We supply first-aid equipment to lifeguard stations and mountain rescue clubs. They want a small quadcopter that flies a first-aid kit to a casualty before the crew arrives.

1. Volume is 1,000 a year, delivered ready to fly.
2. It carries 250 g of dressings filling up to 1.4 litres. The largest item is a roll 70 mm across and 135 mm long. The casualty's helper must reach the kit while the craft stands on the ground.
3. The kit's container is thrown away after a call-out, so it must be cheap and change without tools.
4. It uses the battery that our customers already stock: three cells, 11.1 V, 4,200 mAh, 145 x 43 x 31 mm, 330 g, with an XT60 plug and a four-way balance plug.
5. Loaded, it hovers for 10 minutes and leaves a fifth of the charge.
6. Loaded, it keeps its height at a 40 degree bank with a fifth of its thrust in hand.
7. Take-off mass with the kit is at most 1.5 kg.
8. Ready to fly, with propellers turning, it stays within 650 x 650 mm and 300 mm high.
9. It holds position and heading by satellite and compass. It takes our 2.4 GHz receiver (35 x 19 x 9 mm, two antennas) and keeps its link to 500 m in the open.
10. It lands on level ground with or without the kit.
11. Crews repair crash damage to the outer parts themselves, with hand tools and no soldering.
12. It flies in dry weather and stands in full sun.
13. Cost to make, without battery, is at most 230 euros.
14. The maker is a plastics and turned-parts shop that also makes circuit boards. Its moulds are limited to 300 mm of part length and one side slide.

---

**What the brief asks of the rotors**

1. **Thrust.** At the 1.5 kg limit the weight is 14.7 N. A 40 degree bank with a fifth in hand needs 14.7 / cos 40° / 0.8 = 24 N, or 6.0 N per rotor. I load the structure with 6.7 N per rotor.

2. **Propeller size.** I choose 240 mm propellers (9.4 x 5 inch). At 7,000 rpm I estimate 6.3 N for 0.10 N m each.
   - At 1.5 kg each rotor hovers on 3.7 N. Power goes with thrust to the power 1.5, so the current is 42 A x (3.7 / 6.3)^1.5 = 19 A. Four fifths of 4.2 Ah then lasts 10.6 minutes.
   - Seven-inch propellers need about 240 / 178 = 1.35 times the power, which gives 8 minutes. They lose.
   - Eleven-inch ones with the same gaps fill 644 of the 650 mm and need longer arms.

3. **Motor.** A direct-drive outrunner with a 22 x 12 mm stator, wound for 920 rpm/V, gives 0.0104 N m/A. At 10.5 A that is 0.11 N m against the 0.10 needed. It needs no gearbox. Two 684 bearings carry each shaft.

**Where the kit hangs**

4. **Below the frame, not on top.** A box on the top plate would leave about 20 mm between its corners and the blade tips, and hands would reach in between propellers. Below, its door opens at one end, clear of the arms.

5. **The loaded craft lands on the box.** Legs that clear a 111 mm box would reach over 150 mm below the arm's top, and a hard landing would bend them more. Mine reach 52.5 mm below the arm's top and serve only when the box is off. They then hold the bottom plate 14.5 mm clear, and the pads under it 12.5 mm.

6. **The box is card.** It is thrown away, flies only in the dry and must be cheap. A 1 mm blank is die cut, folded and glued. Two hook-and-loop straps hold it through slots in its top.

**A frame that breaks in cheap pieces**

7. **Four equal arms between two plates.** A one-piece moulded frame would be about 500 mm from tip to tip, beyond the 300 mm limit, and one crash would scrap it. One 214 mm arm, 4,000 a year, pays for a single tool.
   - The material is PA6-GF30. The tool parts at the arm's top, and its one slide forms the leg's windows. The gate is at the motor pad, so the melt is still hot where it joins again round the screw holes.
   - The beam has two 2.4 mm walls and a 2 mm spine, 11.5 mm deep. At 130 mm from the motor the moment is 6.7 x 130 = 870 N mm, and the section modulus about 6.5 x 11.5² / 6 = 143 mm³. That is 6 MPa, so crashes set the size, not flight.
   - Brass M2.5 inserts let the screws come out many times.

8. **The bottom plate is also the power board.** It is 2 mm FR4 with heavy copper, plus on top and minus below. A separate wiring harness would add cost and joints. Full throttle draws 42 A through a 60 A fuse.

9. **The gap between the plates is 38 mm.** The flight controller takes 19.5 mm with its tape and the receiver 9 mm, which leaves 9.5 mm for leads.

**Keeping the propellers on**

10. Each propeller sits on a 14 mm flange with two flats, which drive it. An M6 nut only clamps. Anticlockwise rotors have right-hand threads and clockwise ones left-hand, so a nut that lags as its rotor speeds up turns tighter. Silver and black nuts tell them apart.

11. Thrust runs from hub to nut, cap, shaft, E-clip, shim, lower bearing and motor base. The cap is pressed on the shaft down to a collar. I estimate that the press fit holds 270 N at its loosest, still to be tested.

**A compass away from 42 amperes**

12. The battery leads leave their plug as a pair, about 7 mm apart. At 30 mm their field is 2e-7 x 42 x 0.0072 / 0.03² = 67 µT, more than the earth's 50 µT or so. I put the satellite receiver and compass on a 4 mm aluminium mast, about 74 mm above the leads, where the field is 11 µT. Spring pins and pegs fix the heading. Centred pins and an even pair of pegs would also take the compass half a turn round, so every joint from the top plate to the compass fits one way only. The two pins across the rod sit 0.5 mm off its middle, so that turned holes miss each other by 1 mm. The housing has three pegs, unevenly spaced. A third pin, under the mast's foot, drops into a slot that the top plate has only there and at the antennas. The housing is ASA, for the sun.

13. The receiver's two antennas stand in plastic tubes in a V, 108 degrees apart, so that one stays well placed as the craft turns.

**How each family is made**

- Arms, propellers, controller case and satellite housing: moulded, with draft on the deep walls.
- Motor bases, caps, nuts and mast fittings: turned from 6061, then milled or drilled where needed.
- Shafts: stainless 420, turned, hardened and ground. Rotor rings: turned from steel tube. Mast rod: sawn from 7075 bar and drilled.
- Heat spreaders: laser cut from sheet. Box and foam pads: die cut.
- Plates and circuit boards: FR4, from the board line.
- Antenna holder: printed in nylon powder, because its two slanting bores would need two slides.
- Bought: stators, magnets, bearings, battery, power module, receiver, connectors, straps and screws.

**Leads**

- Two 12 AWG leads run from the XT60 to the bottom plate, and two 16 AWG leads from there to each speed controller.
- Three bullet joints per motor part by hand.
- A strap holds each speed controller under its arm. If one hung on its supply leads, vibration would work on their soldered joints.
- The power module's plug has five ways and the satellite receiver's six, so they can't be swapped.

**Order of assembly**

1. Press the lower bearing into the base. Push the upper one up to the shaft's collar and press both in, with every ring backed so that no force passes the balls. Bond the stator on.
2. Glue ring and magnets to the cap, press it on the shaft, then fit shim and clip.
3. Press inserts into the arms and screw the motors on.
4. Tape the flight controller and power module to the bottom plate and plug in all leads but the satellite receiver's.
5. Screw the arms on, solder the supply leads from below, join the bullets and fit the controllers' straps.
6. Close the top plate, add mast and antennas, and plug in the satellite receiver.
7. Strap on box and battery. Check each motor's direction and the compass's heading, and only then fit the propellers.

To change an arm, take the battery and the box off, part three bullets, undo the controller's strap and six frame screws, let the controller hang down over the bottom plate's edge, slide the arm out above it and move the motor across. The antenna wires pass through the root of the rear left arm, so there they are first drawn out of their tubes and down through the root. The mast's foot shares two screws with the front right arm, and its pin reaches 2 mm into that arm's root, so there the mast is lifted clear before the arm slides out.

**Check against the brief**

1. Volume: the tools and processes suit 1,000 a year. Delivery ready to fly waits for the speed controllers' supply plugs and the tests below.
2. Kit: met. The inside is about 154 x 97 x 109 mm, 1.6 litres, and the door opening 80 x 79 mm.
3. Container: met for the change, with two straps and no tools; its price is not costed.
4. Battery: met. The pack is drawn at the brief's 145 x 43 x 31 mm and 330 g. It lies on the top plate under a strap, beside the XT60 that it joins.
5. Hover: 12.6 minutes by calculation at 1.35 kg; to be tested.
6. Bank: 21.6 N needed at 1.35 kg, 25.2 N expected; to be tested.
7. Mass: 1,100 g estimated plus 250 g is 1.35 kg; to be weighed.
8. Space: met. 565 x 565 mm, and about 254 mm to the antenna tip.
9. Position, heading and 500 m link: to be tested.
10. Landing: it stands on level ground both ways. How many landings the card survives is to be tested.
11. Repair: met for arms, motors, propellers, mast and antennas; missed for the speed controllers, which hang under the arms and are soldered to the bottom plate. Each needs a keyed plug in its supply leads, good for 10.5 A steady and 14.5 A at peak, which adds a little mass and cost. Still to be worked out are its place between the arm's posts, which stand about 19 mm apart, and how fingers reach it there.
12. Weather: met for dry flight; long standing in full sun is to be tested. The motors are open to air and sand. A run in blown sand must show how long they last; if they wear too soon, the openings in cap and base need screens.
13. Cost: not costed. Every piece except the battery, and the work of assembly, must be priced against the 230 euros before release. The card box, the single arm tool and the plate that doubles as power board serve it.
14. Maker's limits: met. The longest moulding is the 240 mm propeller, and only the arm needs a slide.

**Weak spots**

- The loaded craft stands on a 160 x 100 mm base, which is narrow on rough ground. The brief asks for level ground only, so the crews' instructions rule out any other landing place.
- The XT60 plug is the only hard switch. The helper's hands come close to the rear propellers, so the flight controller stops the motors at touchdown and locks them until the battery is unplugged and plugged in again. Tests must show that it never does so in the air.

**Turning blades near the casualty**

No craft flies near people before tests have shown that the motors stop and stay locked at touchdown, and never stop in the air. Until touchdown the blades turn unguarded. How far from people the craft can land is a question for the buyer, still open; if it must land within their reach, it needs propeller guards, which aren't in the model yet. The model that follows doesn't have the speed controllers' supply plugs; they hold up delivery only.

design.py (build123d, millimetres) builds the pieces and their assembly, and ends with product, the parts list, where each made piece names the folder of its shop programs. Its other words: bodies: what moves as one, the first standing still; joins: how the copies of a body hold; joints: a tree, each at 0 in the pose drawn; cables: drawn only; order: each copy with the way it comes from, and how far; show: about six seconds of the product at work; limbs: a latch, tab or flap that bends as part of its piece; carries: the load of its use; yearly: how many are made in a year; spec: the ratings, loads, sizes and flows of such a product; drives: what moves each axis; tools: tool points with their payload; balances: it walks, flies, swims or balances. Part 1 of 2:

FILE: design.py
"""450-class quadcopter that carries a first-aid box. The nose is +x."""

import functools
import math

from build123d import *


ON_FLOOR = (Align.CENTER, Align.CENTER, Align.MIN)
HANGING = (Align.CENTER, Align.CENTER, Align.MAX)
DRAFT = 1
DEEP_DRAFT = 0.6

# Box
BOX_L, BOX_W, BOX_H = 160, 100, 111
CARD, FOLD_R, FLAP = 1, 1.5, 16  # card, inside radius of a fold and flap width
STRIP_W, STRIP_L, STRIP_T, STRIP_Y = 13, 100, 1, -39.5  # hook-and-loop strips that shut the end door
BOX_STRAP_XS, BOX_STRAP_W, STRAP_T = (-59, 68), 10, 1.2  # straps through the tab slots
BOX_SLOT = (11, 3.5)
BOX_PAD = (16, 38, 2)
DOOR_FLAP_Y = -30  # the flaps that stiffen top and floor at the door begin beside the wall's flap

# Centre plates
PLATE_T, PLATE_GAP = 2, 38
Z_BOTTOM = BOX_H + BOX_PAD[2]
Z_DECK = Z_BOTTOM + PLATE_T
Z_TOP = Z_DECK + PLATE_GAP
Z_ROOF = Z_TOP + PLATE_T
PLATE_HALF, TAB_HALF, TAB_W = 55, 90, 56
TAB_SLOT, TAB_SLOT_AT = (35, 3.5), (69, 22.5)
CENTRE_HOLE, HOLLOW_R, CORNER_R = 30, 85, 3.5
BOTTOM_WINDOWS = [(24, 22, 5), (36.5, 26, 7)]  # distance, length, width
TOP_SLOTS = [(23, 32, 10), (40, 38, 6)]  # distance, length, width
ROOT_SLOT = (52.5, 13, 7)  # distance, length, width
POST_X, UPPER_Y, LOWER_Y, TONGUE_HOLE = 59, 14, 13, (42, 7)  # the screws' places
FRAME_HOLE = 2.7  # for M2.5
UPPER_HOLES = [(POST_X, UPPER_Y), (POST_X, -UPPER_Y), TONGUE_HOLE, (TONGUE_HOLE[0], -TONGUE_HOLE[1])]
LOWER_HOLES = [(POST_X, LOWER_Y), (POST_X, -LOWER_Y)]
ESC_PAD = (42, 4.5)  # along and across each arm
BATTERY_PADS = {"plus": (-3, -49.5), "minus": (10, -49.5)}
FUSE, FUSE_AT = (7.4, 5.8, 4.2), (-15, -48)  # size 2822
BATTERY_DRILL, ESC_DRILL = 2.6, 1.6  # plated holes for the leads
MODULE_PADS = {"plus": (51, 16), "minus": (57, 16)}

# Arm: x from the craft's centre, z from the top of the beam
ARM_ANGLES = (315, 135, 45, 225)  # front right, rear left, front left, rear right
MOTOR_X, ROOT_RISE = 230, 2
Z_ARM = Z_TOP - ROOT_RISE
POST_Z = ROOT_RISE - PLATE_GAP
ROOT_X, ROOT_END, RAMP_END, ROOT_HALF, TONGUE_HALF, TONGUE_Z = 37, 68, 100, 17.5, 10.5, -4.5
WAIST, NECK = (145, 11), (198, 13)
PAD_D, PAD_T, PAD_RIM, PAD_HOLE, PAD_VENT = 41, 4, 5, 10, (13, 7)  # the pad's openings
BEAM_H, BEAM_END, ARM_WALL, RIB = 11.5, 192, 2.4, 2
POST_IN, POST_OUT, POST_Y, ARCH_R = 54, 64, 9.3, 22
LATTICE_X, BAY, BAYS, LEAD_BAY_END = 66, 24, 5, 208
ROOT_OPENING = [(40, 2.6), (45.5, 3), (47.5, 12), (53.4, 14.5), (53.4, 9), (LATTICE_X, 9)]
ARCH_HOLLOW = [(62, 11.4), (87, 11), (87, 13.2), (70, 14.8), (62, 14.8)]
LEG = [(249, -PAD_T), (228, -52.5), (211, -52.5), (207.5, -PAD_T)]
LEG_WINDOWS = [[(242.5, -5.8), (233.5, -24), (216.5, -31), (213.5, -9)], [(228, -32), (222.5, -48.5), (216.8, -48.5), (216.5, -36)]]
LEG_EYE, LEG_T = (231.5, -28.7, 2.6), 4.4
INSERT_HOLE, INSERT_H, POST_CORE = 3.5, 4, (3.2, 17)  # the catalogue hole for an M2.5 heat-set insert, 0.4 under its knurl
MOTOR_HOLES = [(pitch / 2 * math.cos(math.radians(a)), pitch / 2 * math.sin(math.radians(a))) for pitch, a in ((16, 45), (19, 135), (16, 225), (19, 315))]  # 16 x 19 motor cross

# Motor: z from the underside of its base
MOTOR_D, BASE_H, BASE_EDGE = 27.5, 5, 0.8
TUBE_D, TUBE_H, TUBE_BORE, STEP_D = 11, 21, 8, 12.4
BEARING_D, BEARING_W, SHAFT_D = 9, 4, 4  # 684 bearing
BEARING_SEAT = BEARING_D - 0.01  # press fit
WINDOW_R, WINDOW_D, NOTCH_H = 9.6, 6, 2.6
STACK_Z, STACK_H, STACK_D, TEETH, TOOTH_W, YOKE_D, SHOE, END_TURN = 7, 12, 22, 12, 2.2, 13.6, (0.8, 4.4), 1.5
POLES, MAGNET_T, MAGNET_W = 14, 1.5, 4.2
RING_Z, RING_H, RING_BORE = 5.5, 15, 25.5
CAP_Z, CAP_TOP, CAP_R = RING_Z + RING_H, 24.5, 2.5
POCKET_Z, POCKET_W, POCKET_DEPTH = STACK_Z + STACK_H, MAGNET_W + 0.1, 1.5  # the pockets in the spigot that space the magnets
SPIGOT_Z, SPIGOT_D, CAP_ROOM, CAP_CEILING = POCKET_Z - POCKET_DEPTH, RING_BORE - 0.05, 23, 22  # the spigot leaves a gap for the glue
VENTS, VENT_R, VENT_D = 6, 8, 5.5
NECK_D, NECK_R = 8, 0.5
FLANGE_D, FLANGE_AF, FLANGE_Z, FLANGE_TOP = 14, 12, 29, 31.5  # the propeller's seat with its two driving flats, inside the hub
STUD_D, STUD_TOP, RELIEF_D, RELIEF_W, RELIEF_Z = 6, 42.2, 4.6, 1.8, 33  # M6
SHAFT_SEAT, SHAFT_TOP, SHAFT_END, SEAT_DRILL, SEAT_DEPTH = SHAFT_D, 28.5, -2.5, 3.8, (7, 7.7)  # reamed H7
PRESS_D, JOURNAL_D = SHAFT_SEAT + 0.025, SHAFT_D - 0.005  # ground to s6 for the cap and to g5 for the bearings
COLLAR_D, UNDERCUT_D = 5.6, 3.7  # the cap stops on the collar, which stands on the upper inner ring
SHIM_D, SHIM_T, CLIP_GROOVE, CLIP_T = 5.6, 0.5, 3.2, 0.6  # DIN 6799
END_FLOAT = 0.1  # kept by choosing the shim, 0.3 to 0.7 thick in steps of 0.1
CLIP_SEAT = -SHIM_T - END_FLOAT
LEAD_TAILS, LEAD_Z = (-1.9, 0, 1.9), 1.3

# Propeller, 9.4 x 5 inch: z from the underside of its hub
HUB_Z, HUB_D, HUB_H, HUB_BORE = 28.5, 18, 7, 6.1
RECESS_H, RECESS_PLAY = FLANGE_TOP - HUB_Z, 0.2  # the recess for the cap's flange
BLADE = [(6, 9.5, 8, 3.4, 0), (12, 11, 18, 3.2, 0), (19, 17, 27, 3, 0.5), (27, 24, 29, 2.8, 1.1), (37, 28, 26, 2.6, 1.4), (49, 28, 22, 2.3, 1.4), (62, 25.5, 18, 2.1, 1.2),
         (76, 22, 15, 1.8, 1), (89, 18, 13, 1.6, 0.8), (100, 15, 11.5, 1.4, 0.6), (109, 12, 10.5, 1.3, 0.5), (116, 8.5, 10, 1.2, 0.4), (120, 4.5, 9.5, 1.1, 0.4)]  # radius, chord, angle, thickness, rise
BLADE_LAND, CAMBER = 0.8, 0.04  # the blades' edges, as thin as the melt will fill
BLADE_ANGLES = (15, 25, 5, 20)
NUT_AF, NUT_HEX, NUT_H, NUT_CONE, NUT_TIP = 12, 3, 13.5, (5.5, 35), (2.7, 11.9, 3.1)
NUT_THREAD, NUT_DRILL = 8.3, 10

# Speed controller: x toward the motor, z from the middle of its sleeve
ESC_X, ESC_HALF_H, SLEEVE_T = 115, 4.4, 0.4
SLEEVE = [(-31, 12.4, -2.2, 4.4), (-27, 12.6, -4.4, 4.4), (-19, 12.6, -4.4, 4.4), (-15.5, 12.2, -3.2, 4.4), (-13, 12.4, -4.4, 4.4), (23, 12.4, -4.4, 4.4), (27, 10.5, -1.6, 3.8), (31, 9.5, -0.7, 3.3)]  # x, half width, bottom, top
ESC_BOARD, ESC_BOARD_X, ESC_BOARD_Z = (38, 24, 1.6), 4, -1.5
FET, FET_XS, PHASE_YS = (6, 5, 1), (4.5, 12.5), (-6, 0, 6)  # PowerPAK SO-8
SPREADER, SPREADER_X, GAP_PAD_T = (20, 20, 1), 8.5, 0.5
BULK_D, BULK_L, BULK_X, BULK_Y, BULK_PITCH, BULK_PAD_X = 8, 8, -19, 4.2, 3.5, -16.5
SUPPLY_PAD, PHASE_PAD_X, SIGNAL_PAD_X = (-15.5, 9.7), 13, -13  # on the board
ESC_STRAP_X, ESC_STRAP_W, STRAP_TAIL = 112, 12, 6
BULLET_D, BULLET_L, BULLET_PIN = 5.2, 13, (3.5, 7)  # 3.5 mm bullet connector
PHASE_LEAD, PHASE_RUN, PHASE_FREE = 2.2, 16.5, 7  # 18 AWG; its length inside the sleeve and beyond it

# Flight controller: z from the underside of its tray
CASE, CASE_WALL, CASE_R, SEAM_Z, TAPE_T = (46, 34, 18.5), 1.4, 2.5, 11, 1
Z_CASE = Z_DECK + TAPE_T
FC_BOARD, FC_BOARD_Z = (42, 30, 1.6), 5
FC_SCREWS = [(-8, -11.5), (8, -11.5), (0, 11.5)]
BOSS_D, PILOT_D, TAPPING_HOLE, HEAD_WELL = 4.6, 1.8, 2.4, (4.6, 3.4)  # for 2.2 mm tapping screws
SERVO_PORTS = [(14.5, -10.4, 0), (-14.5, 10.4, 180), (14.5, 10.4, 0), (-14.5, -10.4, 180), (-7.6, 9.5, 90)]  # rotors 1 to 4, receiver
GH_PORTS = [(18, 0, 0), (-18, 0, 180)]  # power module, satellite receiver
PITCH, PIN, HEADER_X, PLUG_L, CONTACT_GRIP = 2.54, 0.64, 1.5, 14, 0.04  # 2.54 mm servo plug
PLUG_KEY, MOUTH_PLAY = 0.9, 0.2  # the plug's two cut corners, and its play in the keyed mouth
GH_WAYS, GH_PITCH = (5, 6), 1.25  # their pin counts differ, so that the two leads can't be swapped
GH_SOCKET, GH_PLUG, GH_PLUG_X, GH_LATCH = (4.1, 4.5, 4.2), (5.6, 2.5, 2.8), -0.5, (2.4, 4)  # JST GH: depth, width beyond the row of contacts, height
FINGER_BAY, BAY_R = (4, 16), 1.2  # in each end of the lid, over the latch of a GH plug
USB_X, USB_SHELL, USB_MOUTH, USB_OVERHANG = 7.8, (7.5, 5, 2.5), (6.9, 3.5, 1.85), 0.7  # USB Micro-B, in the far wall
MODULE, MODULE_AT, CAN_D, CAN_L, CAN_XS, CAN_Z = (20, 7, 15), (52, 0), 5.4, 5.6, (0, 6.5), 7.5
LAMP, LAMP_AT = (7, 18, 7), (78, -10)
RECEIVER, RECEIVER_Y = (35, 19, 9), 22.5

# Battery
PACK, PACK_Y, WRAP_T, PACK_R, WRAP_EYE = (43, 145, 31), -7.5, 0.4, 4.5, (33, 21)
PACK_PAD, PACK_STRAP_W = (30, 84, 2), 20
Z_PACK = Z_ROOF + PACK_PAD[2]
XT60, XT60_AT, XT60_PITCH = (8, 16, 16), (32.5, 2), 7.2  # XT60 plug
BALANCE_PLUG, BALANCE_KEY, BALANCE_PITCH = (12.3, 7.8, 4.1), 0.8, 2.5  # JST XH, 4 ways, under the strap on the pack's left side

# Mast and puck
MAST_X, ROD_D, FOOT_D, FOOT_T, FOOT_H, SOCKET_D, SOCKET_BORE = 48, 4, 25, 2, 11.5, 6, 4.1
SEAT_D, SEAT_T, SEAT_H, SOCKET_DEPTH = 30, 1.5, 11.5, 8  # the sockets' depth
SPRING_PIN, PIN_SIDE = 1.5, 0.5  # one across each socket, that far off its middle, so that the compass keeps its heading and fits one way only
FOOT_KEY = (6, 0)  # a third pin stands in the foot and reaches into the top plate's root slot
SEAT_PEGS, SEAT_PEG_D, SEAT_HOLE = [(10, 0), (6, 0), (-10, 0)], 2.5, 2.6  # the puck's pegs in the seat, unevenly spaced as a key
Z_PUCK = 238.5
PUCK_D, PUCK_FLOOR_D, PUCK_RIM, PUCK_H, PUCK_WALL, CROWN_R = 50, 32, 5, 12.5, 1.2, 112
TAIL_ANGLE, TAIL_D, TAIL_NECK, TAIL_END, TAIL_GROOVES = 215, 6, 4, 28.5, (26, 27.3)
PUCK_SCREW_R, PUCK_SCREW_ANGLES, PUCK_WELL = 18.5, (105, 285), 2.8
GPS_BOARD, GPS_BOARD_Z, GPS_FLAT, PATCH = (44, 1), 4.2, 18, (25, 4)
GPS_POST_R, GPS_POST_ANGLES, PEG_D = 18, (65, 180), 1.8
GPS_LEAD_D, TIE_ZS, TIE = 2.6, (173.5, 209), (2.8, 0.9)

# Antennas, on the root of the rear left arm
V_X, V_Z, V_LEAN, V_SPREAD = 66, 6, 7, {1: 60, -1: 48}  # the near and the far tube, from the upright
HOLDER_SOCKET, HOLDER_T, TUBE_OD, TUBE_ID, TUBE_SPAN = (7, 17, 6.4), 2, 3.2, 1.8, (9, 115)
LIMITER_D, LIMITER_FLANGE = 4, (6, 0.5)  # metal sleeves in the foot bear the clamp of the two frame screws


def turn(x, y, angle):
    """The point x, y turned about the origin."""
    c, s = math.cos(math.radians(angle)), math.sin(math.radians(angle))
    return x * c - y * s, x * s + y * c


def outline(points, plane=Plane.XY):
    """A closed outline through points; a third number is the radius of the arc that leads to that point."""
    with BuildSketch(plane) as sketch:
        with BuildLine():
            for a, b in zip(points, [*points[1:], points[0]]):
                if len(b) == 3:
                    RadiusArc(a[:2], b[:2], b[2])
                else:
                    Line(a[:2], b[:2])
        make_face()
    return sketch.sketch


def ring(outside, bore, height):
    with BuildPart() as piece:
        Cylinder(outside / 2, height, align=ON_FLOOR)
        Cylinder(bore / 2, height, align=ON_FLOOR, mode=Mode.SUBTRACT)
    return piece.part


def slab(length, width, thickness, corner):
    with BuildPart() as piece:
        with BuildSketch():
            RectangleRounded(length, width, corner)
        extrude(amount=thickness)
    return piece.part


def drafted(face, height, angle):
    """A prism on a level face that narrows along its height, up or down."""
    prism = Solid.extrude(face, (0, 0, height))
    sides = [side for side in prism.faces() if abs(side.normal_at().Z) < 0.5]
    return prism.draft(sides, Plane(face.center(), z_dir=(0, 0, height)), angle)


def core_pin(diameter, height, angle=DRAFT):
    """A round pin on z = 0 that narrows along its height, up or down."""
    return Solid.make_cone(diameter / 2, diameter / 2 - abs(height) * math.tan(math.radians(angle)), abs(height), Plane((0, 0, 0), z_dir=(0, 0, height)))


def point_of(diameter):
    """The length of a 118 degree drill point."""
    return diameter / 2 / math.tan(math.radians(59))


# ---------------------------------------------------------------- frame


def arm_plan():
    """The arm seen from above: tongue, root, waisted beam and round motor pad."""
    blend = turn(PAD_D / 2, 0, 112)
    with BuildSketch() as plan:
        with BuildLine():
            Polyline((ROOT_X, 0), (ROOT_X, TONGUE_HALF), (POST_IN, ROOT_HALF), (ROOT_END, ROOT_HALF))
            ThreePointArc((ROOT_END, ROOT_HALF), WAIST, NECK)
            RadiusArc(NECK, (MOTOR_X + blend[0], blend[1]), -90)
            RadiusArc((MOTOR_X + blend[0], blend[1]), (MOTOR_X + PAD_D / 2, 0), PAD_D / 2)
            mirror(about=Plane.XZ)
        make_face()
    return plan.sketch


def arm_top_line():
    """The arm's top from root to tip, which is also its parting line."""
    return [(ROOT_X - 25, ROOT_RISE), (ROOT_END, ROOT_RISE), (RAMP_END, 0), (MOTOR_X + PAD_D + 5, 0)]


def arm_lattice():
    """The openings between spine, cross ribs and diagonals."""
    end = LATTICE_X + BAY * BAYS
    with BuildSketch() as openings:
        add(arm_plan())
        offset(amount=-ARM_WALL, kind=Kind.INTERSECTION)
        with Locations((LATTICE_X + RIB, 0)):
            Rectangle(LEAD_BAY_END - LATTICE_X - RIB - 1.5, 2 * ROOT_HALF, align=(Align.MIN, Align.CENTER), mode=Mode.INTERSECT)
        Rectangle(2 * MOTOR_X, RIB, mode=Mode.SUBTRACT)
        with Locations((POST_OUT, 0)):
            with Locations((0, POST_Y + 6), (0, -POST_Y - 6)):
                Rectangle(2 * ARCH_R + 6, 12, mode=Mode.SUBTRACT)
        with Locations(*[(LATTICE_X + BAY * (k + 0.5), 0) for k in range(BAYS)]):
            for way in (45, -45):
                Rectangle(BAY * math.sqrt(2), RIB, rotation=way, mode=Mode.SUBTRACT)
        with Locations((end - 1, 0)):
            Rectangle(RIB, 2 * ROOT_HALF, mode=Mode.SUBTRACT)
    roomy = lambda face: [corner for corner in face.vertices() if all(edge.length > 2.2 for edge in face.edges() if corner in edge.vertices())]
    return [face.fillet_2d(0.5, roomy(face)) for face in openings.faces() if face.area > 12]


@functools.cache
def arm_upper_cores():
    """What is cored from above: the hollow of each post, the upper insert holes and the pad's centre."""
    wall = 2.2
    arch = (POST_OUT + ARCH_R, -BEAM_H - ARCH_R)
    with BuildPart() as cores:
        with BuildSketch(Plane.XY.offset(ROOT_RISE + 1)) as hollows:
            Polygon(*ARCH_HOLLOW, align=None)
            fillet(hollows.vertices(), 0.8)
            mirror(about=Plane.XZ)
        extrude(amount=-ARCH_R - 4, taper=DEEP_DRAFT)
        with Locations((arch[0], 0, arch[1])):
            Cylinder(ARCH_R + wall, 2 * ROOT_HALF, rotation=(90, 0, 0), mode=Mode.SUBTRACT)
        with Locations(Pos(0, 0, ROOT_RISE + 1)):
            with Locations(*UPPER_HOLES[:2]):
                add(core_pin(POST_CORE[0], -POST_CORE[1] - 1, DEEP_DRAFT))
                Cylinder(INSERT_HOLE / 2, INSERT_H + 2, align=HANGING)
            with Locations(*UPPER_HOLES[2:]):
                Cylinder(INSERT_HOLE / 2, ROOT_RISE + 1 - TONGUE_Z, align=HANGING)
        with Locations((MOTOR_X, 0, 1)):
            add(core_pin(PAD_HOLE, -PAD_T - 1))
    return cores.part


@functools.cache
def arm_leg_windows():
    """The two windows and the eye of the leg, which a slide forms from +y."""
    with BuildPart() as windows:
        with BuildSketch(Plane.XZ.offset(-LEG_T)) as shapes:
            for corners in LEG_WINDOWS:
                Polygon(*corners[::-1], align=None)
            fillet(shapes.vertices(), 1.2)
            with Locations(LEG_EYE[:2]):
                Circle(LEG_EYE[2] / 2)
        extrude(amount=1.5 * LEG_T + 0.3, taper=DRAFT)
    return windows.part


@functools.cache
def make_arm():
    lean = math.tan(math.radians(DEEP_DRAFT))
    arch_foot = (POST_OUT + 0.1, -BEAM_H - ARCH_R + 2)
    underside = [(MOTOR_X + PAD_D, -PAD_RIM), (MOTOR_X - 2, -PAD_RIM), (BEAM_END, -BEAM_H), (POST_OUT + ARCH_R, -BEAM_H)]
    tongue = [(POST_IN - 0.4, TONGUE_Z), (ROOT_X - 25, TONGUE_Z)]
    with BuildPart() as leg:
        with BuildSketch(Plane.XZ) as side:
            Polygon(*LEG[::-1], align=None)
            fillet(side.vertices().group_by(Axis.Y)[0], 3)
        extrude(amount=LEG_T, both=True)
        foot = LEG_T / 2 - lean * (LEG[0][1] - LEG[1][1])
        extrude(outline([(LEG_T / 2, -PAD_T), (-LEG_T / 2, -PAD_T), (-foot, LEG[1][1]), (foot, LEG[1][1])], Plane.YZ), amount=2 * MOTOR_X, dir=(1, 0, 0), mode=Mode.INTERSECT)
        add(arm_leg_windows(), mode=Mode.SUBTRACT)
    with BuildPart() as arm:
        # the beam with its arch down to the posts
        extrude(Pos(0, 0, ROOT_RISE) * arm_plan(), amount=PLATE_GAP, dir=(0, 0, -1), taper=DEEP_DRAFT)
        profile = [*arm_top_line(), *underside, (*arch_foot, -ARCH_R), (POST_OUT, POST_Z), (POST_IN, POST_Z), *tongue]
        extrude(outline(profile, Plane.XZ), amount=PAD_D, both=True, mode=Mode.INTERSECT)
        # the way for the leads between the posts
        gap = POST_Y + lean * PLATE_GAP
        way = [(-gap, POST_Z - 1), (gap, POST_Z - 1), (POST_Y, -BEAM_H - 3), (POST_Y - 3, -BEAM_H, -3.1), (3 - POST_Y, -BEAM_H), (-POST_Y, -BEAM_H - 3, -3.1)]
        extrude(outline(way, Plane.YZ), amount=POST_OUT + ARCH_R + 1, dir=(1, 0, 0), mode=Mode.SUBTRACT)
        # lattice and root opening
        with BuildSketch() as root:
            Polygon(*[(x, -y) for x, y in ROOT_OPENING], *ROOT_OPENING[::-1], align=None)
            fillet(root.vertices(), 0.8)
        add([drafted(Pos(0, 0, -BEAM_H - 3) * opening, BEAM_H + ROOT_RISE + 4, DEEP_DRAFT) for opening in [*arm_lattice(), root.face()]], mode=Mode.SUBTRACT)
        # the pad is hollowed from below inside its rim
        with BuildSketch(Plane.XY.offset(-BEAM_H)) as hollow:
            add(arm_plan())
            offset(amount=-ARM_WALL, kind=Kind.INTERSECTION)
            with Locations((LEAD_BAY_END + 1, 0)):
                Rectangle(2 * PAD_D, 2 * PAD_D, align=(Align.MIN, Align.CENTER), mode=Mode.INTERSECT)
        extrude(hollow.sketch, amount=BEAM_H - PAD_T, taper=DRAFT, mode=Mode.SUBTRACT)
        with Locations((MOTOR_X, 0, -PAD_T)):
            with Locations(*MOTOR_HOLES):
                add(core_pin(3.4, PAD_T + 1), mode=Mode.SUBTRACT)
            with Locations((0, PAD_VENT[0]), (0, -PAD_VENT[0])):
                add(core_pin(PAD_VENT[1], PAD_T + 1), mode=Mode.SUBTRACT)
        add(leg.part)
        # cored posts and insert holes
        add(arm_upper_cores(), mode=Mode.SUBTRACT)
        with Locations(*[(x, y, POST_Z) for x, y in LOWER_HOLES]):
            add(core_pin(POST_CORE[0], POST_CORE[1] + 1, DEEP_DRAFT), mode=Mode.SUBTRACT)
            Cylinder(INSERT_HOLE / 2, INSERT_H + 1, align=ON_FLOOR, mode=Mode.SUBTRACT)
    return arm.part


def make_top_plate():
    corners = [turn(POST_X + CORNER_R, y, a) for a in sorted(ARM_ANGLES) for y in (-UPPER_Y - CORNER_R - 1, UPPER_Y + CORNER_R + 1)]
    with BuildPart() as plate:
        with BuildSketch() as shape:
            add(outline([(*p, HOLLOW_R) if k % 2 == 0 else p for k, p in enumerate(corners)]))
            fillet(shape.vertices(), CORNER_R)
            Circle(CENTRE_HOLE / 2, mode=Mode.SUBTRACT)
            for distance, length, width in TOP_SLOTS:
                with PolarLocations(distance, 4):
                    SlotOverall(length, width, rotation=90, mode=Mode.SUBTRACT)
            with PolarLocations(ROOT_SLOT[0], 2, ARM_ANGLES[1]):  # only at the antennas and the mast
                SlotOverall(*ROOT_SLOT[1:], mode=Mode.SUBTRACT)
        extrude(amount=PLATE_T)
        with Locations(*[turn(x, y, a) for a in ARM_ANGLES for x, y in UPPER_HOLES]):
            Hole(FRAME_HOLE / 2)
    return plate.part


def make_bottom_plate():
    """The bottom plate is the power distribution board."""
    reach = (POST_X + 6) * math.sqrt(2)
    quarter = [(TAB_HALF, TAB_W / 2), (reach - TAB_W / 2, TAB_W / 2), (reach - PLATE_HALF, PLATE_HALF)]
    half = [*quarter, *[(-x, y) for x, y in quarter[::-1]]]
    with BuildPart() as plate:
        with BuildSketch() as shape:
            Polygon(*half, *[(-x, -y) for x, y in half], align=None)
            fillet(shape.vertices(), 3)
            Circle(CENTRE_HOLE / 2, mode=Mode.SUBTRACT)
            for distance, length, width in BOTTOM_WINDOWS:
                with PolarLocations(distance, 4):
                    RectangleRounded(width, length, 1.5, mode=Mode.SUBTRACT)
            with GridLocations(2 * TAB_SLOT_AT[0], 2 * TAB_SLOT_AT[1], 2, 2):
                SlotOverall(*TAB_SLOT, mode=Mode.SUBTRACT)
        extrude(amount=PLATE_T)
        with Locations(*[turn(x, y, a) for a in ARM_ANGLES for x, y in LOWER_HOLES]):
            Hole(FRAME_HOLE / 2)
        with Locations(*BATTERY_PADS.values()):
            Hole(BATTERY_DRILL / 2)
        with Locations(*[turn(ESC_PAD[0], side * ESC_PAD[1], a) for a in ARM_ANGLES for side in (1, -1)]):
            Hole(ESC_DRILL / 2)
    return plate.part


def make_fuse():
    return slab(*FUSE, 0.3)


# ---------------------------------------------------------------- motor


def make_motor_base():
    r, seat, bore, c = MOTOR_D / 2, BEARING_SEAT / 2, TUBE_BORE / 2, 0.3
    profile = [(seat + c, 0), (r - BASE_EDGE, 0), (r, BASE_EDGE), (r, BASE_H - c), (r - c, BASE_H), (STEP_D / 2, BASE_H), (STEP_D / 2, STACK_Z), (TUBE_D / 2, STACK_Z),
               (TUBE_D / 2, TUBE_H - c), (TUBE_D / 2 - c, TUBE_H), (seat + c, TUBE_H), (seat, TUBE_H - c), (seat, TUBE_H - BEARING_W), (bore, TUBE_H - BEARING_W),
               (bore, BEARING_W), (seat, BEARING_W), (seat, c)]
    with BuildPart() as base:
        revolve(outline(profile, Plane.XZ), Axis.Z)
        with PolarLocations(WINDOW_R, 4):
            Cylinder(WINDOW_D / 2, BASE_H, align=ON_FLOOR, mode=Mode.SUBTRACT)
            Box(r, WINDOW_D, NOTCH_H, align=(Align.MIN, Align.CENTER, Align.MIN), mode=Mode.SUBTRACT)
        with Locations(*MOTOR_HOLES):
            Cylinder(3 / 2, BASE_H, align=ON_FLOOR, mode=Mode.SUBTRACT)
    return base.part


def make_stator_stack():
    with BuildPart() as stack:
        with BuildSketch(Plane.XY.offset(STACK_Z)):
            Circle(YOKE_D / 2)
            with PolarLocations(STACK_D / 2, TEETH):
                Rectangle(STACK_D / 4, TOOTH_W, align=(Align.MAX, Align.CENTER))
                Rectangle(*SHOE, align=(Align.MAX, Align.CENTER))
            Circle(STACK_D / 2, mode=Mode.INTERSECT)
            Circle(TUBE_D / 2 + 0.02, mode=Mode.SUBTRACT)
        extrude(amount=STACK_H)
    return stack.part


def make_stator_winding():
    """Twelve coils, their links and the three tails that reach into the base's inboard window."""
    inner, outer, low = YOKE_D / 2 + 0.1, STACK_D / 2 - SHOE[0] - 0.1, STACK_Z - END_TURN
    with BuildPart() as coil:
        for r in (inner, outer):
            with BuildSketch(Plane.YZ.offset(r)):
                with Locations((0, STACK_Z + STACK_H / 2)):
                    RectangleRounded(2 * r * math.tan(math.radians(14)), STACK_H + 2 * END_TURN, 1.4)
        loft()
        with Locations((0, 0, STACK_Z)):
            Box(STACK_D, TOOTH_W, STACK_H, align=ON_FLOOR, mode=Mode.SUBTRACT)
    with BuildPart() as winding:
        with PolarLocations(0, TEETH):
            add(coil.part)
        with Locations((0, 0, low + 0.2)):
            add(ring(2 * WINDOW_R + 0.4, 2 * WINDOW_R - 2, 0.8))
        with Locations(*[(-WINDOW_R, y, LEAD_Z - 0.6) for y in LEAD_TAILS]):
            Cylinder(0.5, low - LEAD_Z + 1.2, align=ON_FLOOR)
    return winding.part


def make_rotor_ring():
    a, b, c, top = RING_BORE / 2, MOTOR_D / 2, 0.3, RING_Z + RING_H
    with BuildPart() as can:
        revolve(outline([(a + c, RING_Z), (b - c, RING_Z), (b, RING_Z + c), (b, top), (a + c, top), (a, top - c), (a, RING_Z + c)], Plane.XZ), Axis.Z)
    return can.part


def make_magnet():
    """An arc tile with parallel sides; every second one has its north pole inside."""
    with BuildPart() as magnet:
        with BuildSketch(Plane.XY.offset(STACK_Z)):
            Circle(RING_BORE / 2 - 0.02)
            Circle(RING_BORE / 2 - MAGNET_T, mode=Mode.SUBTRACT)
            Rectangle(RING_BORE, MAGNET_W, align=(Align.MIN, Align.CENTER), mode=Mode.INTERSECT)
        extrude(amount=STACK_H)
    return magnet.part


def make_rotor_cap():
    """The bell's cap with the propeller's neck, flange and stud; its M6 thread is cut right or left handed."""
    r, c, stud, neck, flange = MOTOR_D / 2, 0.3, STUD_D / 2, NECK_D / 2, FLANGE_D / 2
    reamed, drilled = (CAP_CEILING + depth for depth in SEAT_DEPTH)
    profile = [(0, drilled + point_of(SEAT_DRILL)), (SEAT_DRILL / 2, drilled), (SEAT_DRILL / 2, reamed), (SHAFT_SEAT / 2, reamed), (SHAFT_SEAT / 2, CAP_CEILING + c), (SHAFT_SEAT / 2 + c, CAP_CEILING),
               (CAP_ROOM / 2, CAP_CEILING), (CAP_ROOM / 2, SPIGOT_Z), (SPIGOT_D / 2 - c, SPIGOT_Z), (SPIGOT_D / 2, SPIGOT_Z + c), (SPIGOT_D / 2, CAP_Z), (r, CAP_Z), (r, CAP_TOP - CAP_R),
               (r - CAP_R, CAP_TOP, -CAP_R), (neck + NECK_R, CAP_TOP), (neck, CAP_TOP + NECK_R, NECK_R), (neck, FLANGE_Z - NECK_R), (neck + NECK_R, FLANGE_Z, NECK_R),
               (flange, FLANGE_Z), (flange, FLANGE_TOP - c), (flange - c, FLANGE_TOP), (stud, FLANGE_TOP), (stud, RELIEF_Z), (RELIEF_D / 2, RELIEF_Z), (RELIEF_D / 2, RELIEF_Z + RELIEF_W),
               (stud, RELIEF_Z + RELIEF_W), (stud, STUD_TOP - 0.7), (stud - 0.7, STUD_TOP), (0, STUD_TOP)]
    with BuildPart() as cap:
        revolve(outline(profile, Plane.XZ), Axis.Z)
        with Locations((0, 0, SPIGOT_Z)):
            with PolarLocations(VENT_R, VENTS):
                Cylinder(VENT_D / 2, CAP_TOP - SPIGOT_Z, align=ON_FLOOR, mode=Mode.SUBTRACT)
            with PolarLocations(CAP_ROOM / 2 - 1, POLES):
                Box(3, POCKET_W, POCKET_DEPTH, align=(Align.MIN, Align.CENTER, Align.MIN), mode=Mode.SUBTRACT)
        with Locations((0, FLANGE_AF / 2 + 1, FLANGE_Z), (0, -FLANGE_AF / 2 - 1, FLANGE_Z)):
            Box(FLANGE_D, 2, FLANGE_TOP - FLANGE_Z, align=ON_FLOOR, mode=Mode.SUBTRACT)
    return cap.part


def make_shaft():
    r, press, c, groove = JOURNAL_D / 2, PRESS_D / 2, 0.3, CLIP_T + 0.05
    profile = [(0, SHAFT_END), (r - c, SHAFT_END), (r, SHAFT_END + c), (r, CLIP_SEAT - groove), (CLIP_GROOVE / 2, CLIP_SEAT - groove), (CLIP_GROOVE / 2, CLIP_SEAT), (r, CLIP_SEAT),
               (r, TUBE_H - groove), (UNDERCUT_D / 2, TUBE_H - groove), (UNDERCUT_D / 2, TUBE_H), (COLLAR_D / 2, TUBE_H), (COLLAR_D / 2, CAP_CEILING), (press, CAP_CEILING),
               (press, SHAFT_TOP - c), (press - c, SHAFT_TOP), (0, SHAFT_TOP)]
    with BuildPart() as shaft:
        revolve(outline(profile, Plane.XZ), Axis.Z)
    return shaft.part


def make_bearing_inner_ring():
    return ring(SHIM_D, SHAFT_D, BEARING_W)


def make_bearing_outer_ring():
    with BuildPart() as race:
        add(ring(BEARING_D, 5.9, BEARING_W))
        chamfer(race.edges().filter_by(GeomType.CIRCLE).group_by(SortBy.RADIUS)[-1], 0.3)
    return race.part


def make_shim():
    return ring(SHIM_D, SHAFT_D + 0.05, SHIM_T)


def make_e_clip():
    with BuildPart() as clip:
        add(ring(7, CLIP_GROOVE, CLIP_T))
        Box(7, 2.7, CLIP_T, align=(Align.MIN, Align.CENTER, Align.MIN), mode=Mode.SUBTRACT)
    return clip.part


def blade_lines(hand):
    """For each station from tip to tip: the points of its mean line, and the half thickness at each. hand 1 turns anticlockwise."""
    stations = []
    for side, rows in ((-1, BLADE[::-1]), (1, BLADE)):
        for radius, chord, angle, thickness, rise in rows:
            across, climb = turn(chord, 0, angle)
            points = []
            for s in (0, 0.04, 0.14, 0.3, 0.5, 0.75, 1):
                full = 2.6 * math.sqrt(s) * (1 - s)
                z = HUB_H / 2 + rise + climb * (0.5 - s) + 4 * CAMBER * chord * s * (1 - s)
                points.append((Vector(side * radius, side * hand * across * (0.5 - s), z), (BLADE_LAND + (thickness - BLADE_LAND) * full) / 2, s))
            stations.append(points[::-side * hand])
    return stations


def blade_spline(points, side):
    """The back (1) or face (-1) of one station."""
    return Edge.make_spline([p + Vector(0, 0, side * half) for p, half, _ in points], parameters=[abs(math.sqrt(s) - math.sqrt(points[0][2])) for _, _, s in points])


@functools.cache
def propeller(hand):
    sections = []
    for points in blade_lines(hand):
        back, face = blade_spline(points, 1), blade_spline(points, -1)
        sections.append(Face(Wire([back, Edge.make_line(back @ 1, face @ 1), face, Edge.make_line(face @ 0, back @ 0)])))
    r, lean = HUB_D / 2, 0.1
    with BuildPart() as prop:
        loft(sections)
        revolve(outline([(0, 0), (r - lean - 0.5, 0), (r - lean, 0.5), (r, HUB_H / 2), (r - lean, HUB_H - 0.5), (r - lean - 0.5, HUB_H), (0, HUB_H)], Plane.XZ), Axis.Z)
        with BuildSketch(Plane.XY.offset(RECESS_H)):  # the recess on the cap's flange and flats
            Circle((FLANGE_D + RECESS_PLAY) / 2)
            Rectangle(HUB_D, FLANGE_AF + RECESS_PLAY, mode=Mode.INTERSECT)
        extrude(amount=-RECESS_H, taper=-DRAFT, mode=Mode.SUBTRACT)
        Cylinder(HUB_BORE / 2, HUB_H, align=ON_FLOOR, mode=Mode.SUBTRACT)
    return prop.part


def make_ccw_propeller():
    return propeller(1)


def make_cw_propeller():
    with BuildPart() as prop:
        add(mirror(propeller(1), about=Plane.XZ, mode=Mode.PRIVATE))
    return prop.part


def make_cone_nut():
    """Its M6 thread is tapped right or left handed."""
    core = (STUD_D - 1) / 2
    profile = [(0, NUT_DRILL + point_of(2 * core)), (core, NUT_DRILL), (core, NUT_THREAD), (STUD_D / 2, NUT_THREAD), (STUD_D / 2, 0), (NUT_AF, 0), (NUT_AF, NUT_HEX), (NUT_CONE[0], NUT_HEX),
               (*NUT_TIP[:2], -NUT_CONE[1]), (0, NUT_H, -NUT_TIP[2])]
    with BuildPart() as nut:
        revolve(outline(profile, Plane.XZ), Axis.Z)
        with BuildSketch():
            RegularPolygon(NUT_AF / 2, 6, major_radius=False)
        extrude(amount=NUT_H + 1, mode=Mode.INTERSECT)
    return nut.part


# ---------------------------------------------------------------- speed controller


def make_esc_board():
    with BuildPart() as board:
        add(slab(*ESC_BOARD, 1.5))
        with Locations(SUPPLY_PAD, (SUPPLY_PAD[0], -SUPPLY_PAD[1])):
            Hole(ESC_DRILL / 2)
    return board.part


def make_transistor():
    return slab(*FET, 0.2)


def make_gap_pad():
    return slab(*SPREADER[:2], GAP_PAD_T, 1.5)


def make_heat_spreader():
    return slab(*SPREADER, 1.5)


def make_bulk_capacitor():
    """It lies beyond the board's end, with its leads on the board's top."""
    lead_z = ESC_BOARD_Z + ESC_BOARD[2] + 0.3
    with BuildPart() as can:
        with Locations((BULK_X, 0, 0)):
            Cylinder(BULK_D / 2, BULK_L, rotation=(0, -90, 0), align=ON_FLOOR)
        fillet(can.edges().filter_by(GeomType.CIRCLE), 0.5)
        with Locations(*[(BULK_X, y, lead_z) for y in (-BULK_PITCH / 2, BULK_PITCH / 2)]):
            Box(ESC_BOARD_X + BULK_PAD_X + 1 - BULK_X, 0.6, 0.6, align=(Align.MIN, Align.CENTER, Align.CENTER))
    return can.part


def make_esc_sleeve():
    """Heat-shrink tube, as it lies after shrinking."""
    with BuildPart() as sleeve:
        for inset, mode in ((0, Mode.ADD), (SLEEVE_T, Mode.SUBTRACT)):
            for x, half, low, high in SLEEVE:
                with BuildSketch(Plane.YZ.offset(x)):
                    with Locations((0, (low + high) / 2)):
                        RectangleRounded(2 * (half - inset), high - low - 2 * inset, 1.8 - inset)
            loft(ruled=True, mode=mode)
    return sleeve.part


def band(width, low, high, length, thickness, corner=0.4):
    """A closed strap along x that lies round a section of that width, from low to high."""
    with BuildPart() as strap:
        with BuildSketch(Plane.YZ):
            with Locations((0, (low + high) / 2)):
                RectangleRounded(width + 2 * thickness, high - low + 2 * thickness, corner + thickness)
                RectangleRounded(width, high - low, corner, mode=Mode.SUBTRACT)
        extrude(amount=length / 2, both=True)
    return strap.part


def beam_width(x):
    """The width of the arm's top at x."""
    return (arm_plan() & Pos(x, 0) * Rectangle(0.01, PAD_D)).bounding_box().size.Y


def make_esc_strap():
    width = beam_width(ESC_STRAP_X - ESC_STRAP_W / 2)
    with BuildPart() as strap:
        add(band(width, -BEAM_H - 2 * ESC_HALF_H, 0, ESC_STRAP_W, STRAP_T, 0.1))
        with Locations((0, 0, STRAP_T)):  # the overlap of hook and loop
            Box(ESC_STRAP_W, width - 4, STRAP_T, align=ON_FLOOR)
        with BuildSketch(Plane.XZ.offset(-width / 2)):  # its loose end hangs down on the left
            with Locations((0, -BEAM_H - 2 * ESC_HALF_H)):
                SlotOverall(2 * STRAP_TAIL + 4, ESC_STRAP_W - 2, rotation=90)
        extrude(amount=-STRAP_T)
    return strap.part


def make_phase_lead():
    with BuildPart() as wire:
        Cylinder(PHASE_LEAD / 2, PHASE_RUN + PHASE_FREE, rotation=(0, 90, 0), align=ON_FLOOR)
    return wire.part


def make_bullet_socket():
    """Sleeved 3.5 mm socket on the controller's lead; x = 0 is its mouth."""
    r = BULLET_D / 2
    with BuildPart() as socket:
        revolve(outline([(-BULLET_L, 0), (-BULLET_L, 1.7), (2.5 - BULLET_L, r), (0, r), (0, BULLET_PIN[0] / 2), (-BULLET_PIN[1] - 0.5, BULLET_PIN[0] / 2), (-BULLET_PIN[1] - 0.5, 0)]), Axis.X)
    return socket.part


def make_bullet_plug():
    r, pin = BULLET_D / 2 - 0.2, BULLET_PIN[0] / 2
    with BuildPart() as plug:
        revolve(outline([(-BULLET_PIN[1], 0), (-BULLET_PIN[1], pin - 0.6), (1 - BULLET_PIN[1], pin), (0, pin), (0, r), (BULLET_L - 6, r), (BULLET_L, 1.3), (BULLET_L, 0)]), Axis.X)
    return plug.part


# ---------------------------------------------------------------- flight controller


def case_body(height, inset=0, bays=False):
    """Half of the case as a solid, from the seam at z = 0 up to its height, or the room inside it. The lid has a finger bay in each end."""
    with BuildPart() as half:
        with BuildSketch() as plan:
            Rectangle(CASE[0] - 2 * inset, CASE[1] - 2 * inset)
            if bays:
                with GridLocations(CASE[0] - 2 * inset, 0, 2, 1):
                    RectangleRounded(2 * FINGER_BAY[0], FINGER_BAY[1] + 2 * inset, BAY_R + inset, mode=Mode.SUBTRACT)
            ends = plan.vertices().group_by(Axis.X)
            fillet(ends[0] + ends[-1], CASE_R - inset)
        extrude(amount=height - inset, taper=DRAFT)
        fillet(half.edges().group_by(Axis.Z)[-1], 0.6 if inset else 1.2)
    return half.part


@functools.cache
def tray_outside():
    """The tray as the mould's cavity sees it: its outside with the three screw wells."""
    with BuildPart() as outside:
        with Locations(Pos(0, 0, SEAM_Z) * Rot(180, 0, 0)):
            add(case_body(SEAM_Z))
        with BuildSketch():
            with Locations(*FC_SCREWS):
                Circle(HEAD_WELL[0] / 2 + 0.05)
        extrude(amount=HEAD_WELL[1], taper=DRAFT, mode=Mode.SUBTRACT)
    return outside.part


@functools.cache
def tray_mouths():
    """The notches in the tray's rim for the plugs, as the mould's core forms them."""
    sill = FC_BOARD_Z + FC_BOARD[2] - MOUTH_PLAY
    step, half = sill + PLUG_KEY + MOUTH_PLAY, 3 * PITCH / 2 + MOUTH_PLAY
    keyed = [(-half - 0.2, SEAM_Z), (-half, step), (step - sill - half, sill), (half + sill - step, sill), (half, step), (half + 0.2, SEAM_Z)]
    with BuildPart() as mouths:
        # the filled corners of these mouths stop a servo plug that is turned over
        for x, y, angle in SERVO_PORTS:
            with BuildSketch(Plane((x, y, 0), x_dir=turn(0, 1, angle), z_dir=turn(1, 0, angle)).offset(HEADER_X + PITCH)):
                Polygon(*keyed, align=None)
            extrude(amount=PLUG_L)
        # the mouths for the GH plugs and the USB socket
        with BuildSketch(Plane.XY.offset(SEAM_Z)):
            with GridLocations(CASE[0], 0, 2, 1):
                Rectangle(2 * CASE_WALL + 2, FINGER_BAY[1])
        extrude(amount=sill + PLUG_KEY - MOUTH_PLAY - SEAM_Z, taper=3 * DRAFT)
        with BuildSketch(Plane.XY.offset(SEAM_Z)):
            with Locations((USB_X, CASE[1] / 2)):
                Rectangle(USB_SHELL[0] + 1.4, 2 * CASE_WALL + 2)
        extrude(amount=sill - SEAM_Z, taper=3 * DRAFT)
    return mouths.part


def make_case_tray():
    with BuildPart() as room:
        with Locations(Pos(0, 0, SEAM_Z) * Rot(180, 0, 0)):
            add(case_body(SEAM_Z, CASE_WALL))
        for diameter, top in ((HEAD_WELL[0] + 2.4, HEAD_WELL[1] + 1.2), (BOSS_D + 0.4, FC_BOARD_Z)):
            with BuildSketch():
                with Locations(*FC_SCREWS):
                    Circle(diameter / 2)
            extrude(amount=top, taper=DRAFT, mode=Mode.SUBTRACT)
    with BuildPart() as tray:
        add(tray_outside())
        add(room.part, mode=Mode.SUBTRACT)
        with Locations(*FC_SCREWS):
            Cylinder(TAPPING_HOLE / 2, FC_BOARD_Z, align=ON_FLOOR, mode=Mode.SUBTRACT)
        add(tray_mouths(), mode=Mode.SUBTRACT)
    return tray.part


def make_case_lid():
    """z = 0 is the seam; three bosses reach down to the board and four lips into the tray."""
    height, drop = CASE[2] - SEAM_Z, SEAM_Z - FC_BOARD_Z - FC_BOARD[2]
    with BuildPart() as lid:
        add(case_body(height, bays=True))
        add(case_body(height, CASE_WALL, bays=True), mode=Mode.SUBTRACT)
        with BuildSketch(Plane.XY.offset(height - CASE_WALL)):
            with Locations(*FC_SCREWS):
                Circle(BOSS_D / 2 + 0.1)
        extrude(amount=CASE_WALL - height - drop, taper=DEEP_DRAFT)
        with BuildSketch(Plane.XY.offset(height - CASE_WALL)):
            with GridLocations(32, CASE[1] - 2 * CASE_WALL - 2.1, 2, 2):
                Rectangle(1.2, 2)
        extrude(amount=CASE_WALL - height - 1, taper=DEEP_DRAFT)
        with BuildSketch(Plane.XY.offset(0)):
            with GridLocations(32, CASE[1] - 2 * CASE_WALL, 2, 2):
                Rectangle(0.9, 1)
        extrude(amount=height - CASE_WALL + 0.2, taper=-DEEP_DRAFT)
        with BuildSketch(Plane.XY.offset(-drop)):
            with Locations(*FC_SCREWS):
                Circle(PILOT_D / 2)
        extrude(amount=drop + height - CASE_WALL - 1, taper=DEEP_DRAFT, mode=Mode.SUBTRACT)
    return lid.part


def make_controller_board():
    with BuildPart() as board:
        add(slab(*FC_BOARD, 1))
        with Locations(*FC_SCREWS):
            Hole(TAPPING_HOLE / 2)
    return board.part


def make_pin_header():
    """Three-way right-angle header; the origin is its middle pad, on the board's top."""
    with BuildPart() as header:
        with Locations((HEADER_X, 0, 0)):
            Box(PITCH, 3 * PITCH, PITCH, align=(Align.MIN, Align.CENTER, Align.MIN))
        with GridLocations(0, PITCH, 1, 3):
            Box(PIN, PIN, (PITCH + PIN) / 2, align=ON_FLOOR)
            with Locations((0, 0, PITCH / 2)):
                Box(HEADER_X + PITCH + 6, PIN, PIN, align=(Align.MIN, Align.CENTER, Align.CENTER))
    return header.part

def make_servo_plug():
    with BuildPart() as plug:
        with Locations((HEADER_X + PITCH, 0, 0)):
            Box(PLUG_L, 3 * PITCH, PITCH, align=(Align.MIN, Align.CENTER, Align.MIN))
        chamfer(plug.edges().filter_by(Axis.X).group_by(Axis.Z)[0], PLUG_KEY)  # its key
        with Locations((HEADER_X + PITCH, 0, PITCH / 2)):
            with GridLocations(0, PITCH, 1, 3):
                Box(7, PIN - CONTACT_GRIP, PIN - CONTACT_GRIP, align=(Align.MIN, Align.CENTER, Align.CENTER), mode=Mode.SUBTRACT)
    return plug.part


def gh_socket(ways):
    row = (ways - 1) * GH_PITCH
    with BuildPart() as socket:
        Box(GH_SOCKET[0], row + GH_SOCKET[1], GH_SOCKET[2], align=ON_FLOOR)
        with Locations((GH_PLUG_X, 0, GH_SOCKET[2] / 2)):
            Box(GH_PLUG[0], row + GH_PLUG[1] - CONTACT_GRIP, GH_PLUG[2] - CONTACT_GRIP, align=(Align.MIN, Align.CENTER, Align.CENTER), mode=Mode.SUBTRACT)
    return socket.part


def gh_plug(ways):
    row = (ways - 1) * GH_PITCH
    with BuildPart() as plug:
        with Locations((GH_PLUG_X, 0, GH_SOCKET[2] / 2)):
            Box(GH_PLUG[0], row + GH_PLUG[1], GH_PLUG[2], align=(Align.MIN, Align.CENTER, Align.CENTER))
            with Locations((GH_PLUG[0], 0, 0)):  # the latch's pad
                Box(*GH_LATCH, GH_SOCKET[2] / 2, align=(Align.MAX, Align.CENTER, Align.MIN))
    return plug.part


def make_module_gh_socket():
    return gh_socket(GH_WAYS[0])


def make_module_gh_plug():
    return gh_plug(GH_WAYS[0])


def make_gh_socket():
    return gh_socket(GH_WAYS[1])


def make_gh_plug():
    return gh_plug(GH_WAYS[1])


def make_usb_socket():
    """USB Micro-B socket; the origin is under its mouth, which looks along +y."""
    with BuildPart() as socket:
        for (width, depth, height), mode in ((USB_SHELL, Mode.ADD), (USB_MOUTH, Mode.SUBTRACT)):
            with BuildSketch(Plane.XZ) as section:
                with Locations((0, USB_SHELL[2] / 2)):
                    Rectangle(width, height)
                chamfer(section.vertices().group_by(Axis.Y)[0], 0.75)
            extrude(amount=depth, mode=mode)
        with Locations((0, -0.8, USB_SHELL[2] / 2 + 0.3)):  # the tongue with the contacts
            Box(5, USB_MOUTH[1], 0.6, align=(Align.CENTER, Align.MAX, Align.CENTER))
    return socket.part


def make_case_tape():
    return slab(CASE[0] - 4, CASE[1] - 4, TAPE_T, 2)


def make_power_module():
    with BuildPart() as module:
        Box(*MODULE, align=ON_FLOOR)
        fillet(module.edges().filter_by(Axis.X), 1.2)
    return module.part


def make_module_capacitor():
    with BuildPart() as can:
        Cylinder(CAN_D / 2, CAN_L, align=ON_FLOOR)
        fillet(can.edges().sort_by(Axis.Z)[-1], 0.6)
    return can.part


def make_status_lamp():
    with BuildPart() as lamp:
        Box(*LAMP, align=ON_FLOOR)
        fillet(lamp.edges().group_by(Axis.Z)[-1], 0.8)
    return lamp.part


def make_radio_receiver():
    with BuildPart() as case:
        add(slab(*RECEIVER, 2))
        chamfer(case.edges().group_by(Axis.Z)[0], 0.8)
    return case.part


# ---------------------------------------------------------------- battery


def pack_body(inset):
    with BuildPart() as body:
        with Locations((0, 0, PACK[2] / 2)):
            Box(*(size - 2 * inset for size in PACK))
        fillet(body.edges(), PACK_R - inset)
    return body.part


def make_battery_cells():
    return pack_body(WRAP_T)


def make_battery_wrap():
    """Shrink wrap, open at both ends over the cells' black end tape."""
    a, b = WRAP_EYE[0] / 2, WRAP_EYE[1] / 2
    with BuildPart() as wrap:
        add(pack_body(0))
        add(pack_body(WRAP_T), mode=Mode.SUBTRACT)
        with BuildSketch(Plane.XZ.shift_origin((0, 0, PACK[2] / 2))) as eye:
            add(outline([(a - 1.5, 3 - b, -36), (a - 1.5, b - 3, -22), (1.5 - a, b - 3, -36), (1.5 - a, 3 - b, -22)]))
            fillet(eye.vertices(), 5)
        extrude(amount=PACK[1], both=True, mode=Mode.SUBTRACT)
    return wrap.part


def make_battery_pad():
    return slab(*PACK_PAD, 4)


def make_battery_strap():
    """It goes round pack, balance plug and top plate, through the inner slots; z = 0 is the plate's underside."""
    side, top, middle = PACK[0] / 2, Z_PACK + PACK[2] - Z_TOP, Z_PACK + PACK[2] / 2 - Z_TOP
    over_plug = [(-side - BALANCE_PLUG[2] - BALANCE_KEY, middle + way * BALANCE_PLUG[0] / 2) for way in (1, -1)]
    beside = [(-side, middle + way * (BALANCE_PLUG[0] / 2 + 2)) for way in (1, -1)]
    with BuildSketch(Plane.XZ) as inside:
        Polygon((side, 0), (side, top), (-side, top), beside[0], *over_plug, beside[1], (-side, 0), align=None)
        fillet(inside.vertices().group_by(Axis.Y)[0] + inside.vertices().group_by(Axis.Y)[-1], PACK_R)
    with BuildPart() as strap:
        extrude(offset(inside.sketch, amount=STRAP_T, mode=Mode.PRIVATE), amount=PACK_STRAP_W / 2, both=True)
        extrude(inside.sketch, amount=PACK_STRAP_W / 2, both=True, mode=Mode.SUBTRACT)
    return strap.part


def xt60_body(inset, start, length):
    """The XT60's section, keyed by two cut corners, along y."""
    a, b = XT60[0] / 2 - inset, XT60[2] / 2 - inset
    with BuildPart() as body:
        with BuildSketch(Plane.XZ.offset(-start)):
            with Locations((0, XT60[2] / 2)):
                Polygon((-a, -b), (a, -b), (a, b - 2.5), (a - 2.2, b), (2.2 - a, b), (-a, b - 2.5), align=None)
        extrude(amount=-length)
    return body.part


def make_xt60_plug():
    with BuildPart() as plug:
        add(xt60_body(0, -XT60[1], XT60[1]))
        add(xt60_body(0.8, -8, 8), mode=Mode.SUBTRACT)
        with Locations(*[(x, -XT60[1] + y, XT60[2] / 2 - 1) for x in (-XT60[0] / 2, XT60[0] / 2) for y in (2, 4, 6)]):
            Box(0.8, 1, 9, mode=Mode.SUBTRACT)  # finger grips
    return plug.part


def make_xt60_socket():
    with BuildPart() as socket:
        add(xt60_body(0, 0, XT60[1] - 4))
        add(xt60_body(0.8, -7.5, 7.5))
        with Locations(*[(x, y, XT60[2] / 2 - 1) for x in (-XT60[0] / 2, XT60[0] / 2) for y in (3, 5, 7)]):
            Box(0.8, 1, 9, mode=Mode.SUBTRACT)  # finger grips
    return socket.part


def make_balance_plug():
    """The cells' balance plug; its leads enter from +y."""
    length, depth, height = BALANCE_PLUG
    with BuildPart() as plug:
        Box(length, depth, height, align=ON_FLOOR)
        with Locations((0, 0, height)):
            with GridLocations(3 * BALANCE_PITCH, 0, 2, 1):
                Box(BALANCE_KEY, depth, BALANCE_KEY, align=ON_FLOOR)  # its keys
        with Locations((0, -depth / 2, height / 2)):
            with GridLocations(BALANCE_PITCH, 0, 4, 1):
                Box(1, depth, 1, mode=Mode.SUBTRACT)
    return plug.part


# ---------------------------------------------------------------- mast and puck


def socket_profile(flange_d, flange_t, height):
    """Half section of a flange with a socket for the rod, from the flange's face at z = 0."""
    r, s, bore, c, floor = flange_d / 2, SOCKET_D / 2, SOCKET_BORE / 2, 0.3, height - SOCKET_DEPTH
    return [(0, 0), (r - c, 0), (r, c), (r, flange_t - c), (r - c, flange_t), (s + 1, flange_t), (s, flange_t + 1, 1), (s, height - c), (s - c, height), (bore + c, height), (bore, height - c), (bore, floor), (0, floor)]


def pin_hole(z):
    """The hole for a spring pin, along y and off the middle."""
    with BuildPart() as hole:
        with Locations((PIN_SIDE, 0, z)):
            Cylinder(SPRING_PIN / 2, SOCKET_D + 2, rotation=(90, 0, 0))
    return hole.part


def foot_holes():
    x, y = TONGUE_HOLE[0] - MAST_X, TONGUE_HOLE[1]
    return [(x, y), (x, -y), (-x, y), (-x, -y)]


def make_mast_foot():
    with BuildPart() as foot:
        revolve(outline(socket_profile(FOOT_D, FOOT_T, FOOT_H), Plane.XZ), Axis.Z)
        with Locations(*foot_holes()):
            Hole(FRAME_HOLE / 2)
        with Locations(FOOT_KEY):
            Hole(SPRING_PIN / 2)
        add(pin_hole(FOOT_H - SOCKET_DEPTH / 2), mode=Mode.SUBTRACT)
    return foot.part


def make_mast_seat():
    with BuildPart() as seat:
        revolve(outline(socket_profile(SEAT_D, SEAT_T, SEAT_H), Plane.XZ), Axis.Z)
        with Locations(*SEAT_PEGS):
            Hole(SEAT_HOLE / 2)
        add(pin_hole(SEAT_H - SOCKET_DEPTH / 2), mode=Mode.SUBTRACT)
    return seat.part


ROD_Z = Z_ROOF + FOOT_H - SOCKET_DEPTH
ROD_L = Z_PUCK - SEAT_H + SOCKET_DEPTH - ROD_Z
ROD_PINS = (SOCKET_DEPTH / 2, ROD_L - SOCKET_DEPTH / 2)
GPS_POSTS = [turn(GPS_POST_R, 0, angle) for angle in GPS_POST_ANGLES]
PUCK_SCREWS = [turn(PUCK_SCREW_R, 0, angle) for angle in PUCK_SCREW_ANGLES]


def make_mast_rod():
    with BuildPart() as rod:
        Cylinder(ROD_D / 2, ROD_L, align=ON_FLOOR)
        add([pin_hole(z) for z in ROD_PINS], mode=Mode.SUBTRACT)
    return rod.part


def make_spring_pin():
    with BuildPart() as pin:
        with BuildSketch(Plane.XZ):
            Circle(SPRING_PIN / 2)
            Circle(SPRING_PIN / 2 - 0.3, mode=Mode.SUBTRACT)
            Rectangle(0.2, SPRING_PIN, align=(Align.CENTER, Align.MIN), mode=Mode.SUBTRACT)
        extrude(amount=SOCKET_D / 2, both=True)
    return pin.part


def tail_notch():
    """The room for the strain relief's neck in the puck's seam; the tail points along +x."""
    with BuildPart() as notch:
        with Locations((PUCK_D / 2 - 1.5, 0, PUCK_RIM)):
            Cylinder(TAIL_NECK / 2, 7, rotation=(0, 90, 0))
    return notch.part


def puck_base_outside():
    """The lower shell as the mould's cavity sees it: its outside with two screw wells and the three pegs that go into the mast's seat."""
    r = PUCK_D / 2
    with BuildPart() as outside:
        revolve(outline([(0, 0), (PUCK_FLOOR_D / 2, 0), (r - 0.1, PUCK_RIM - 2.2, -30), (r, PUCK_RIM), (0, PUCK_RIM)], Plane.XZ), Axis.Z)
        with Locations(*PUCK_SCREWS):
            add(core_pin(HEAD_WELL[0] + 0.1, PUCK_WELL), mode=Mode.SUBTRACT)
        with Locations(*[turn(x, y, ARM_ANGLES[0] - TAIL_ANGLE) for x, y in SEAT_PEGS]):
            add(core_pin(SEAT_PEG_D, 0.1 - SEAT_T, 3 * DRAFT))
    return outside.part
